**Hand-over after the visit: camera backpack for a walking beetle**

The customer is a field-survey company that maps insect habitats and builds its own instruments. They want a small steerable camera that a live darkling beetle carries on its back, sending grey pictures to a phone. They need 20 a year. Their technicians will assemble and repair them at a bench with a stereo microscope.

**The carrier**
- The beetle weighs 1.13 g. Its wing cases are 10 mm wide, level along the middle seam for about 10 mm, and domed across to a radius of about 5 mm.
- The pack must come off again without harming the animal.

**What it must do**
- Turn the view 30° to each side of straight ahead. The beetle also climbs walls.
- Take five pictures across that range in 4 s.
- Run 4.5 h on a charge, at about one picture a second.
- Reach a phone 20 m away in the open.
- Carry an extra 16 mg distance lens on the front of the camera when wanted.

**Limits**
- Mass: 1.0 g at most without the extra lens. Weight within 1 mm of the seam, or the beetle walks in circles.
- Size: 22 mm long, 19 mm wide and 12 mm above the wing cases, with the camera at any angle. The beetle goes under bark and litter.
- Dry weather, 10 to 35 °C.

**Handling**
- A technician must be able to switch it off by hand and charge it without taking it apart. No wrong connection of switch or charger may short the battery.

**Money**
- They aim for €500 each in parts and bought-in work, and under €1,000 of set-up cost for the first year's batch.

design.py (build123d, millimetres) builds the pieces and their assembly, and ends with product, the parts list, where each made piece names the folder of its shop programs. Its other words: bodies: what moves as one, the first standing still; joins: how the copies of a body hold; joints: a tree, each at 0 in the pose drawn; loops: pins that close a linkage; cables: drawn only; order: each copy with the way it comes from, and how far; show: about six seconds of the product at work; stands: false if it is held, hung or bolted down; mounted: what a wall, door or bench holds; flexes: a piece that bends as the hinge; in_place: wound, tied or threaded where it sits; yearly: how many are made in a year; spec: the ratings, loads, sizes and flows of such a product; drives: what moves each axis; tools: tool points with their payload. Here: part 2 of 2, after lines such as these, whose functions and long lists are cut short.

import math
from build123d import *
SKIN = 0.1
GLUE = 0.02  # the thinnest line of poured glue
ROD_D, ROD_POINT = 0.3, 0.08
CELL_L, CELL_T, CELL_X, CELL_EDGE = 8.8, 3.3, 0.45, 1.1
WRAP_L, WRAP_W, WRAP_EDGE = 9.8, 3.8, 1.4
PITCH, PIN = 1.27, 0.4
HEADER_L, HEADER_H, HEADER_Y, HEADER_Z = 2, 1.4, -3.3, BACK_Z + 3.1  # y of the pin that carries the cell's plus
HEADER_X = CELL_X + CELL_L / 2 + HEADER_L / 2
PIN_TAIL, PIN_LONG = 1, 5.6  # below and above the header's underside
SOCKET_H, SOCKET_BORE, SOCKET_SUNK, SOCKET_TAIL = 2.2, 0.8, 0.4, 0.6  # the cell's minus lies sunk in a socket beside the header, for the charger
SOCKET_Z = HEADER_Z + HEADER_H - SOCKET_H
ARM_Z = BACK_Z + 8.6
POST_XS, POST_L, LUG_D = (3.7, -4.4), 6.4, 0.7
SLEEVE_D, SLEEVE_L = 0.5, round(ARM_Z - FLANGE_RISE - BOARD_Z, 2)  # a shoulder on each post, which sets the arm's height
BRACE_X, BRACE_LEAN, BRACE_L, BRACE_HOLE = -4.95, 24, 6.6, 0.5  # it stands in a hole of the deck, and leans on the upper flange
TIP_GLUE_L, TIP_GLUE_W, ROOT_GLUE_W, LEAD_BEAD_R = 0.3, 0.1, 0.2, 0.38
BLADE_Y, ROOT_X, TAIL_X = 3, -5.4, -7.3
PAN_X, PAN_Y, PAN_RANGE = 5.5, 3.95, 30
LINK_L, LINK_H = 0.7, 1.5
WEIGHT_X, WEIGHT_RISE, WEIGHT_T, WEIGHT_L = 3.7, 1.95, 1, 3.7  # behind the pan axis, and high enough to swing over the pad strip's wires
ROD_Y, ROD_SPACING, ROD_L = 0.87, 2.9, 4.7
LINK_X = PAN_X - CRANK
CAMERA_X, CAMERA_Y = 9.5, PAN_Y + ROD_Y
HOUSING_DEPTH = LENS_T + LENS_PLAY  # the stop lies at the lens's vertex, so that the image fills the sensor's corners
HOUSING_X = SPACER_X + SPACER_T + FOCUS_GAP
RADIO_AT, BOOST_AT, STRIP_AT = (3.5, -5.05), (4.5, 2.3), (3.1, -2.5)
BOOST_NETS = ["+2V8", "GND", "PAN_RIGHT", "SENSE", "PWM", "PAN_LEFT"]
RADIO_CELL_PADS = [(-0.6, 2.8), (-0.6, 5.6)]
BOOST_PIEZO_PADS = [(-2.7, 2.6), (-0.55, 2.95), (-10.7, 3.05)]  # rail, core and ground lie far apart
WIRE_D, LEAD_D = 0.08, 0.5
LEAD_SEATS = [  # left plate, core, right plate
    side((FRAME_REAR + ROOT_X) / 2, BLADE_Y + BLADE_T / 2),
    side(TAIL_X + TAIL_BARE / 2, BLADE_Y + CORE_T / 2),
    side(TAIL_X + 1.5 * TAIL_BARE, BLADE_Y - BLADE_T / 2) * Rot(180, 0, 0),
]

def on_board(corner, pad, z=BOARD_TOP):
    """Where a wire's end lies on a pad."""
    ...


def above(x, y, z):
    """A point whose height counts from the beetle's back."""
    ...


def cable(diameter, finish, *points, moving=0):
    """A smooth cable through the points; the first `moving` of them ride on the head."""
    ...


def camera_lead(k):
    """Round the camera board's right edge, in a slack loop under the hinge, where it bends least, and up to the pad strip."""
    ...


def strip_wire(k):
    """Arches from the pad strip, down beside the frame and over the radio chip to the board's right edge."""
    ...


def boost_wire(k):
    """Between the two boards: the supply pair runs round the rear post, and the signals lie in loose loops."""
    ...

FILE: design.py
def piezo_lead(k):
    """Boost voltage to the left plate, the switched line to the core, and GND to the right plate, each fixed with silver epoxy."""
    start, seat = on_board(BOOST_AT, BOOST_PIEZO_PADS[k]), LEAD_SEATS[k]
    runs = (
        [above(-2, 5, 7), above(-4.8, 4.6, 8.2)],
        [above(2.4, 5.9, 6.7), above(-2.5, 5.5, 7.1), above(-6.3, 4.9, 7.6)],
        [above(-7, 4.2, 7), above(TAIL_X, BLADE_Y - 0.3, 7.4)],
    )
    return cable(WIRE_D, "copper", start, start + (-0.1, 0, 1.3), *runs[k], *[(seat * Pos(-0.1 * out, 0, out)).position for out in (0.8, WIRE_D / 2 if k else LEAD_BEAD_R)])


def pin_tail(way, across):
    """Where a wire meets a tail under the header: way 1 is the socket's, 0 the cell's plus, -1 the switched plus."""
    return Vector(HEADER_X + across, HEADER_Y + way * PITCH, SOCKET_Z - SOCKET_TAIL / 2 if way > 0 else HEADER_Z - PIN_TAIL / 2)


WRAP_FRONT, ON_PIN, ON_TAIL = CELL_X + WRAP_L / 2, PIN / 2 + LEAD_D / 2, PIN / 2 + WIRE_D / 2
CELL_PLUS, CELL_MINUS = (on_board(RADIO_AT, pad) for pad in RADIO_CELL_PADS)

# Rails: cell 3.7 V, 25 mA at most, through the jumper to the regulator; 2.8 V, 25 mA, for radio, sensors and converter; boost up to 280 V, 1 mJ a move at most.
# The controller reads the boost rail on SENSE and stops pumping at the voltage calibrated for each angle; Zener diodes across the rail keep it under 300 V whatever it does.
# The bimorph hangs on the boost board's PNP and NPN by three leads; the image sensor reaches the controller's SPI and I2C pins over the pad strip;
# the accelerometer shares that I2C. The jumper is the only stop: it cuts the cell off, and the boost rail then leaks away.
# With the jumper off, a 10 mA charger plugs onto the plus pin and into the socket. Piezo pads, the blade's tail and the header's tails are lacquered once wired
CABLES = [
    # The red lead crosses under the black one, and passes below the socket to the foot of the plus pin's tail
    cable(LEAD_D, "#c0202c plastic", above(WRAP_FRONT, 5.6, 2.8), above(5.8, 4.4, 3.4), above(6, 3, 3.5), above(6.1, 1.6, 2.9), above(6.6, -0.4, 1.6), above(6.7, -2, 1.7),
          pin_tail(0, ON_PIN) + (0, 0, -0.3)),
    cable(LEAD_D, "black rubber", above(WRAP_FRONT - 0.3, 5.8, 1.8), above(6.3, 4.6, 2.6), above(6.6, 2.8, 3.6), above(6.6, 1.4, 3.4), above(6.1, -0.4, 2.2), pin_tail(1, 0) + (0, ON_PIN, 0)),
    cable(WIRE_D, "copper", pin_tail(-1, 0) + (0, -ON_TAIL, 0), above(5.8, -5.9, 2.1), above(5.7, -6.4, 3.3), above(5, -5.9, 5.2), above(3.7, -4.6, 5.9), CELL_PLUS + (0.4, -0.5, 0.7), CELL_PLUS),
    cable(WIRE_D, "copper", pin_tail(1, -ON_TAIL), above(5.15, -1.2, 2.2), above(5.05, -1.1, 4.6), above(4.6, -1.7, 6.2), above(4.3, -0.6, 6.3), CELL_MINUS + (0.5, -0.1, 0.6), CELL_MINUS),
    *[camera_lead(k) for k in range(8)],
    *[strip_wire(k) for k in range(8)],
    *[boost_wire(k) for k in range(len(BOOST_NETS))],
    *[piezo_lead(k) for k in range(3)],
]


def made(name, finish, material="phenolic laminate", **more):
    return {name: {"folder": name.lower().replace(" ", "_"), "material": material, "finish": finish, **more}}


def bought(name, what, finish, material, grams, **more):
    return {name: {"bought": what, "finish": finish, "material": material, "grams": grams, **more}}


def glued(first, *others):
    return [[first, other, "glue"] for other in others]


def both(*names):
    return [f"{name}-{k}" for name in names for k in (1, 2)]


def put(way, *copies, travel=4):
    """One step for each copy, or for each list of copies that come as one unit."""
    return [{"put": copy if isinstance(copy, list) else [copy], "from": way, "travel": travel} for copy in copies]


def poured(*copies):
    return [{"put": [copy], "in_place": "poured"} for copy in copies]


def group(name, first, *steps):
    return {"group": name, "steps": [{"put": [first]}, *[step for some in steps for step in some]]}


FRONT, REAR, LEFT, RIGHT, UP, DOWN = [1, 0, 0], [-1, 0, 0], [0, 1, 0], [0, -1, 0], [0, 0, 1], [0, 0, -1]
BRACE_WAY = [0, math.sin(math.radians(BRACE_LEAN)), math.cos(math.radians(BRACE_LEAN))]
CARBON, KAPTON, FLEX, CERAMIC, DARK_GLUE = "#26262a plastic", "#c9a21c plastic", "#664a31 plastic", "#74736e plastic", "#3c3b3a plastic"
FOIL, BLACKENED = "aluminium 5052-H32", "black anodised"
CELL_NAME = "lithium polymer pouch cell 3.7 V 0.012 Ah, GM300910 size, with protection circuit"
HEADER_NAME, SOCKET_NAME = "pin header 1 x 2, 1.27 mm pitch, 1 A", "socket strip 1 x 1, 1.27 mm pitch, 1 A"
JUMPER_NAME = "jumper link 1.27 mm pitch, 1 A, as power switch"
PIEZO_NAME, GLUE_NAME = "piezo actuator plate PZT-5H 0.127, nickel electrodes, 300 V, diced to size, edges sealed", "cyanoacrylate resin glue"
EPOXY_NAME, SILVER_NAME = "black epoxy resin glue, thixotropic paste", "silver-filled conductive epoxy resin glue"
WALLS = [f"Housing wall-{k}" for k in (1, 2, 3, 4)]
FILLETS = [f"Glue fillet-{k}" for k in range(1, 7)]  # two each on upper flange, rocker and camera board

product = {
    "name": "Steerable camera backpack for a beetle",
    "yearly": 20,
    "pieces": {
        # The beetle is the host, and no part of what is made or bought
        **bought("Beetle", "live darkling beetle, the host", "#141416 paint", "chitin", 1.13, prop=True),
        **made("Saddle", CARBON),
        **made("Saddle pad", CARBON, "foam"),
        **made("Base plate", "#9b9fa0 plastic"),
        **made("Cell pad", "#5a4632 plastic", "foam"),
        **bought("Cell", CELL_NAME, "aluminium", "aluminium", 0.42),
        **bought("Cell wrap", CELL_NAME, "#b07d10 plastic", "PET", 0.08),
        **made("Deck tape", "#a3a2b0 plastic", "PET"),
        **made("Deck", "#b9bcb8 plastic"),
        **bought("Header", HEADER_NAME, "black plastic", "PA6", 0.009),
        **bought("Header glue", GLUE_NAME, DARK_GLUE, "resin", 0.0013),
        **bought("Switch pin", HEADER_NAME, "gold", "brass", 0.009),
        **bought("Charge socket", SOCKET_NAME, "black plastic", "PA6", 0.006),
        **bought("Charge contact", SOCKET_NAME, "gold", "brass", 0.007),
        **bought("Jumper", JUMPER_NAME, "#d9363e plastic", "PBT-GF30", 0.013),
        **bought("Jumper contact", JUMPER_NAME, "gold", "phosphor bronze", 0.01),
        **made("Radio board", FLEX, "FR4"),
        **made("Boost board", FLEX, "FR4"),
        **made("Pad strip", "#c2b56a plastic", "FR4"),
        **made("Camera board", "#4d4132 plastic", "FR4"),
        **bought("Crystal", "quartz crystal 32 MHz, 8 pF, 2.0 x 1.6 x 0.5", "#b8ac8a plastic", "ceramic", 0.006),
        **bought("Drum core", "ferrite drum core 3 x 1.8 with four solder terminals", "#4a4d55 plastic", "ferrite", 0.03),
        **bought("Winding", "enamelled copper wire 0.05, tapped winding 6.2 and 300 uH", "copper", "copper", 0.016),
        **made("Antenna", "copper", "copper"),
        **bought("Antenna glue", GLUE_NAME, "#e2c0a6 plastic", "resin", 0.004),
        **bought("Post", f"pultruded carbon rod {ROD_D} x {POST_L}", CARBON, "carbon fibre", 0.0007),
        **bought("Post sleeve", f"black polyimide tube {SLEEVE_D} x {ROD_D + GLUE}, {SLEEVE_L} long", CARBON, "polyimide", 0.0005),
        **bought("Brace", f"pultruded carbon rod {ROD_D} x {BRACE_L}", CARBON, "carbon fibre", 0.0007),
        **bought("Camera rod", f"pultruded carbon rod {ROD_D} x {ROD_L}", CARBON, "carbon fibre", 0.0005),
        **bought("Glue fillet", GLUE_NAME, DARK_GLUE, "resin", 0.0001),
        **bought("Rocker glue", GLUE_NAME, "#c9c7c2 plastic", "resin", 0.0004),
        **bought("Tip glue", EPOXY_NAME, DARK_GLUE, "resin", 0.0002),
        **bought("Root glue", EPOXY_NAME, DARK_GLUE, "resin", 0.0016),
        **bought("Nose bead", EPOXY_NAME, DARK_GLUE, "resin", 0.0002),
        **bought("Focus glue", EPOXY_NAME, DARK_GLUE, "resin", 0.0003),
        **bought("Lead bead", SILVER_NAME, "#c9c7c2 plastic", "resin", 0.0003),
        **bought("Post foot", GLUE_NAME, DARK_GLUE, "resin", 0.0002),
        **bought("Brace foot", GLUE_NAME, DARK_GLUE, "resin", 0.0003),
        **bought("Brace bead", GLUE_NAME, DARK_GLUE, "resin", 0.002),
        **bought("Post bead", GLUE_NAME, DARK_GLUE, "resin", 0.0005),
        **made("Spine skin", BLACKENED, FOIL),
        **made("Spine film", KAPTON, "PET"),
        **made("Flange", BLACKENED, FOIL),
        **made("Flange film", KAPTON, "PET"),
        **made("Root bracket", CARBON),
        **made("Root rib", CARBON),
        **made("Blade core", "brass", "brass C260", flexible=True),
        # A plate and its root are one piece of ceramic, listed as the moving and the fixed part
        **bought("Piezo plate", PIEZO_NAME, CERAMIC, "ceramic", 0.01),
        **bought("Piezo root", PIEZO_NAME, CERAMIC, "ceramic", 0.002),
        **made("Tip layer", "#55564c plastic"),
        **made("Tip bridge", "#3d3d36 plastic"),
        **made("Pan film", KAPTON, "PET", flexible=True),
        **made("Link film", KAPTON, "PET", flexible=True),
        **made("Nose skin", CARBON),
        **made("Rocker front skin", CARBON),
        **made("Rocker rear skin", CARBON),
        **made("Crank spacer", CARBON),
        **made("Rocker web", CARBON),
        **bought("Counterweight", f"square brass rod {WEIGHT_T} x {WEIGHT_T}, {WEIGHT_L} long", "brass", "brass", 0.0315),
        **made("Tip skin", CARBON),
        **made("Link skin", CARBON),
        **bought("Image sensor", "CMOS image sensor HM01B0, 320 x 320, 2.8 V", "#b8bcc4 plastic", "glass", 0.0067),
        **made("Lens spacer", CARBON),
        **made("Lens carrier", CARBON),
        **bought("Lens", "plano-convex lens, focal length 1 mm, diameter 1.5", "clear", "glass", 0.0048),
        **made("Housing wall", CARBON),
        **made("Aperture plate", CARBON),
    },
    # The core and the two hinge films each span several bodies, and are listed with one of them
    "bodies": {
        "frame": ["Saddle-1"],
        "blade": ["Blade core-1", "Tip glue-1", *both("Piezo plate", "Tip layer", "Tip bridge", "Tip skin")],
        "link": ["Link film-1", *both("Link skin")],
        "head": ["Pan film-1", *both("Rocker front skin", "Rocker rear skin", "Camera rod", "Rocker glue"), *FILLETS[2:], "Crank spacer-1", "Rocker web-1", "Counterweight-1", "Camera board-1",
                 "Image sensor-1", "Lens spacer-1", "Focus glue-1", "Lens carrier-1", "Lens-1", *WALLS, "Aperture plate-1"],
    },
    "joins": [
        *glued("Saddle pad-1", "Saddle-1", "Base plate-1"),
        *glued("Cell pad-1", "Base plate-1", "Cell-1"),
        *glued("Cell-1", "Deck tape-1"),
        *glued("Header-1", "Charge socket-1"),
        *glued("Header glue-1", "Header-1", "Charge socket-1", "Cell-1", "Deck tape-1"),
        *[["Jumper contact-1", pin, "press"] for pin in both("Switch pin")],  # a spring contact that a hand pulls off
        *glued("Deck-1", "Deck tape-1", "Radio board-1", "Boost board-1", *both("Post foot"), "Brace foot-1"),
        ["Drum core-1", "Boost board-1", "solder"],
        ["Winding-1", "Drum core-1", "linked"],  # wound on, with its ends soldered to the terminals
        ["Crystal-1", "Radio board-1", "solder"],
        ["Antenna-1", "Radio board-1", "solder"],
        *glued("Antenna glue-1", "Antenna-1", "Radio board-1"),
        *glued("Post sleeve-1", "Post-1", "Post foot-1"),
        *glued("Post sleeve-2", "Post-2", "Post foot-2"),
        *glued(FILLETS[0], "Post-1", "Flange-1"),
        *glued(FILLETS[1], "Post-2", "Flange-1"),
        *glued("Post bead-1", "Post-1", "Spine skin-1"),
        *glued("Brace bead-1", "Post-2", "Brace-1", "Spine skin-1"),
        *glued("Brace foot-1", "Brace-1"),
        *glued("Spine film-1", *both("Spine skin")),
        *glued("Flange film-1", "Flange-1", *both("Spine skin")),
        *glued("Flange film-2", "Flange-2", *both("Spine skin")),
        *glued("Flange-1", "Pad strip-1"),
        *glued("Root bracket-1", *both("Spine skin")),
        *glued("Root rib-1", "Spine skin-2"),
        *glued("Root glue-1", "Spine skin-2", "Root rib-1", "Root bracket-1", *both("Flange film", "Piezo root")),
        # Bonded with the silver-filled epoxy and cured in a press at 60 C, so that the core is the inner electrode of both plates
        *glued("Blade core-1", *both("Piezo plate", "Piezo root", "Tip layer")),
        *glued("Tip bridge-1", "Piezo plate-1", "Tip layer-1"),
        *glued("Tip bridge-2", "Piezo plate-2", "Tip layer-2"),
        *glued("Lead bead-1", "Piezo root-2"),
        *glued("Nose skin-1", *both("Spine skin")),
        *glued("Nose bead-1", "Nose skin-2", *both("Spine skin")),
        *glued("Pan film-1", *both("Nose skin", "Rocker front skin")),
        *glued("Link film-1", *both("Tip skin", "Link skin", "Rocker rear skin")),
        *glued("Tip glue-1", *both("Tip layer", "Tip bridge", "Tip skin")),
        *glued("Crank spacer-1", "Rocker rear skin-2", "Rocker front skin-1"),
        *glued("Rocker web-1", "Crank spacer-1", *both("Rocker front skin", "Rocker rear skin")),
        *glued("Counterweight-1", "Rocker web-1"),
        *glued("Rocker front skin-2", *FILLETS[2:4]),
        *glued("Rocker rear skin-1", *both("Rocker glue")),
        *glued("Camera rod-1", FILLETS[2], FILLETS[4], "Rocker glue-1"),
        *glued("Camera rod-2", FILLETS[3], FILLETS[5], "Rocker glue-2"),
        *glued("Camera board-1", *FILLETS[4:]),
        ["Image sensor-1", "Camera board-1", "solder"],
        *glued("Lens spacer-1", "Image sensor-1"),
        *glued("Focus glue-1", "Lens spacer-1", "Lens carrier-1", *WALLS),
        *glued("Lens carrier-1", "Lens-1", *WALLS),
        *glued("Aperture plate-1", *WALLS),
    ],
    # The blade bends all along and the straps over their gaps; each is given as one hinge line
    "joints": [
        {"name": "pan", "type": "hinge", "on": "frame", "moves": "head", "at": [PAN_X, PAN_Y, ARM_Z], "axis": UP, "range": [-PAN_RANGE, PAN_RANGE], "flexes": "Pan film-1"},
        {"name": "blade bend", "type": "hinge", "on": "frame", "moves": "blade", "at": [ROOT_X, BLADE_Y, ARM_Z], "axis": UP, "range": [-0.85, 0.65], "flexes": "Blade core-1"},
        {"name": "tip flexure", "type": "hinge", "on": "blade", "moves": "link", "at": [LINK_X, PAN_Y - LINK_L / 2, ARM_Z], "axis": UP, "range": [-19.5, 14], "flexes": "Link film-1"},
    ],
    "loops": [{"between": ["link", "head"], "at": [LINK_X, PAN_Y + LINK_L / 2, ARM_Z], "axis": UP, "flexes": "Link film-1"}],
    # The blocked force on the crank at 200 and at 280 V. There is no brake, stop or encoder: trapped charge holds the angle.
    # 10 nA of leakage from 25 nF lose 0.1% of it during a frame and 10% in a minute, and the controller tops it up
    "drives": [{"joint": "pan", "by": ["Piezo root-1", "Piezo plate-1"], "rated": 1.1e-5, "peak": 1.5e-5, "speed": 1500, "brake": False}],
    # The head is the arm's load; the far lens adds 16 mg to it
    "tools": [{"on": "Aperture plate-1", "at": [HOUSING_X + HOUSING_DEPTH + SKIN, CAMERA_Y, ARM_Z], "payload_kg": 1.6e-5}],
    "cables": CABLES,
    "order": [
        group("blade", "Blade core-1", put(RIGHT, ["Piezo plate-1", "Piezo root-1"], "Tip layer-1", "Tip bridge-1"), put(LEFT, ["Piezo plate-2", "Piezo root-2"], "Tip layer-2", "Tip bridge-2")),
        # The skins of one side go on as one sheet, over the dowels
        group("link laminate", "Link film-1", put(REAR, ["Tip skin-1", "Link skin-1", "Rocker rear skin-1"]), put(FRONT, ["Tip skin-2", "Link skin-2", "Rocker rear skin-2"])),
        group("pan laminate", "Pan film-1", put(REAR, ["Nose skin-1", "Rocker front skin-1"]), put(FRONT, ["Nose skin-2", "Rocker front skin-2"])),
        group("linkage", "@blade", put(FRONT, "@link laminate"), poured("Tip glue-1"), put(FRONT, "Crank spacer-1", "@pan laminate", *both("Camera rod"), travel=6), put(LEFT, "Rocker web-1"),
              poured(*FILLETS[2:4], *both("Rocker glue"))),
        # The housing is held over the running sensor, whose pads are probed, and moved until the chart is sharp
        group("housing", "Lens carrier-1", put(FRONT, "Lens-1", *WALLS, "Aperture plate-1")),
        group("camera", "Camera board-1", put(FRONT, "Image sensor-1", "Lens spacer-1"), poured("Focus glue-1"), put(FRONT, "@housing")),
        *[group(f"post {k}", f"Post-{k}", put(DOWN, f"Post sleeve-{k}")) for k in (1, 2)],
        # The nose wall seats on the spine and aims the blade; only then is the root potted. Each post is pushed up through its two eyes to the sleeve
        group("arm", "Spine skin-1", put(LEFT, "Spine film-1", "Spine skin-2", "Root rib-1"), put(UP, "Flange film-1", "Flange-1", "Pad strip-1"), put(DOWN, "Flange film-2", "Flange-2"),
              put(DOWN, "@post 1", "@post 2", travel=7), poured(*FILLETS[:2], "Post bead-1"), put(FRONT, "@linkage", travel=15), poured("Nose bead-1"), put(REAR, "Root bracket-1"),
              poured("Lead bead-1", "Root glue-1"), put(FRONT, "@camera"), poured(*FILLETS[4:]), put(RIGHT, "Counterweight-1")),
        # All soldering on the boards is done before they come near the cell
        group("radio", "Radio board-1", put(UP, "Crystal-1", "Antenna-1"), poured("Antenna glue-1")),
        group("inductor", "Drum core-1", [{"put": ["Winding-1"], "in_place": "wound"}]),
        group("boost", "Boost board-1", put(UP, "@inductor")),
        group("deck", "Deck-1", put(DOWN, "Deck tape-1"), put(UP, "@radio", "@boost", "@arm"), poured(*both("Post foot")), put(BRACE_WAY, "Brace-1", travel=7), poured("Brace foot-1", "Brace bead-1")),
        group("backpack", "Saddle-1", put(UP, "Saddle pad-1", "Base plate-1", "Cell pad-1", ["Cell-1", "Cell wrap-1"]),
              put(FRONT, ["Header-1", *both("Switch pin")], ["Charge socket-1", "Charge contact-1"]), poured("Header glue-1"), put(UP, "@deck", ["Jumper-1", "Jumper contact-1"], travel=6)),
        {"put": ["Beetle-1"]},
        *put(UP, "@backpack", travel=10),
    ],
    "show": [{"move": {"pan": angle}, "seconds": 0.69} for angle in (-30, -15, 0, 15, 30)] + [{"move": {"pan": -30}, "seconds": 1.6}, {"move": {"pan": 0}, "seconds": 0.9}],
    "stands": False,
    "mounted": ["Saddle-1"],  # stuck to the wing cases with a glue that peels off again
    "spec": {"grams": 0.9, "volts": 3.7, "watts": 0.009, "run_hours": 4.5},
}
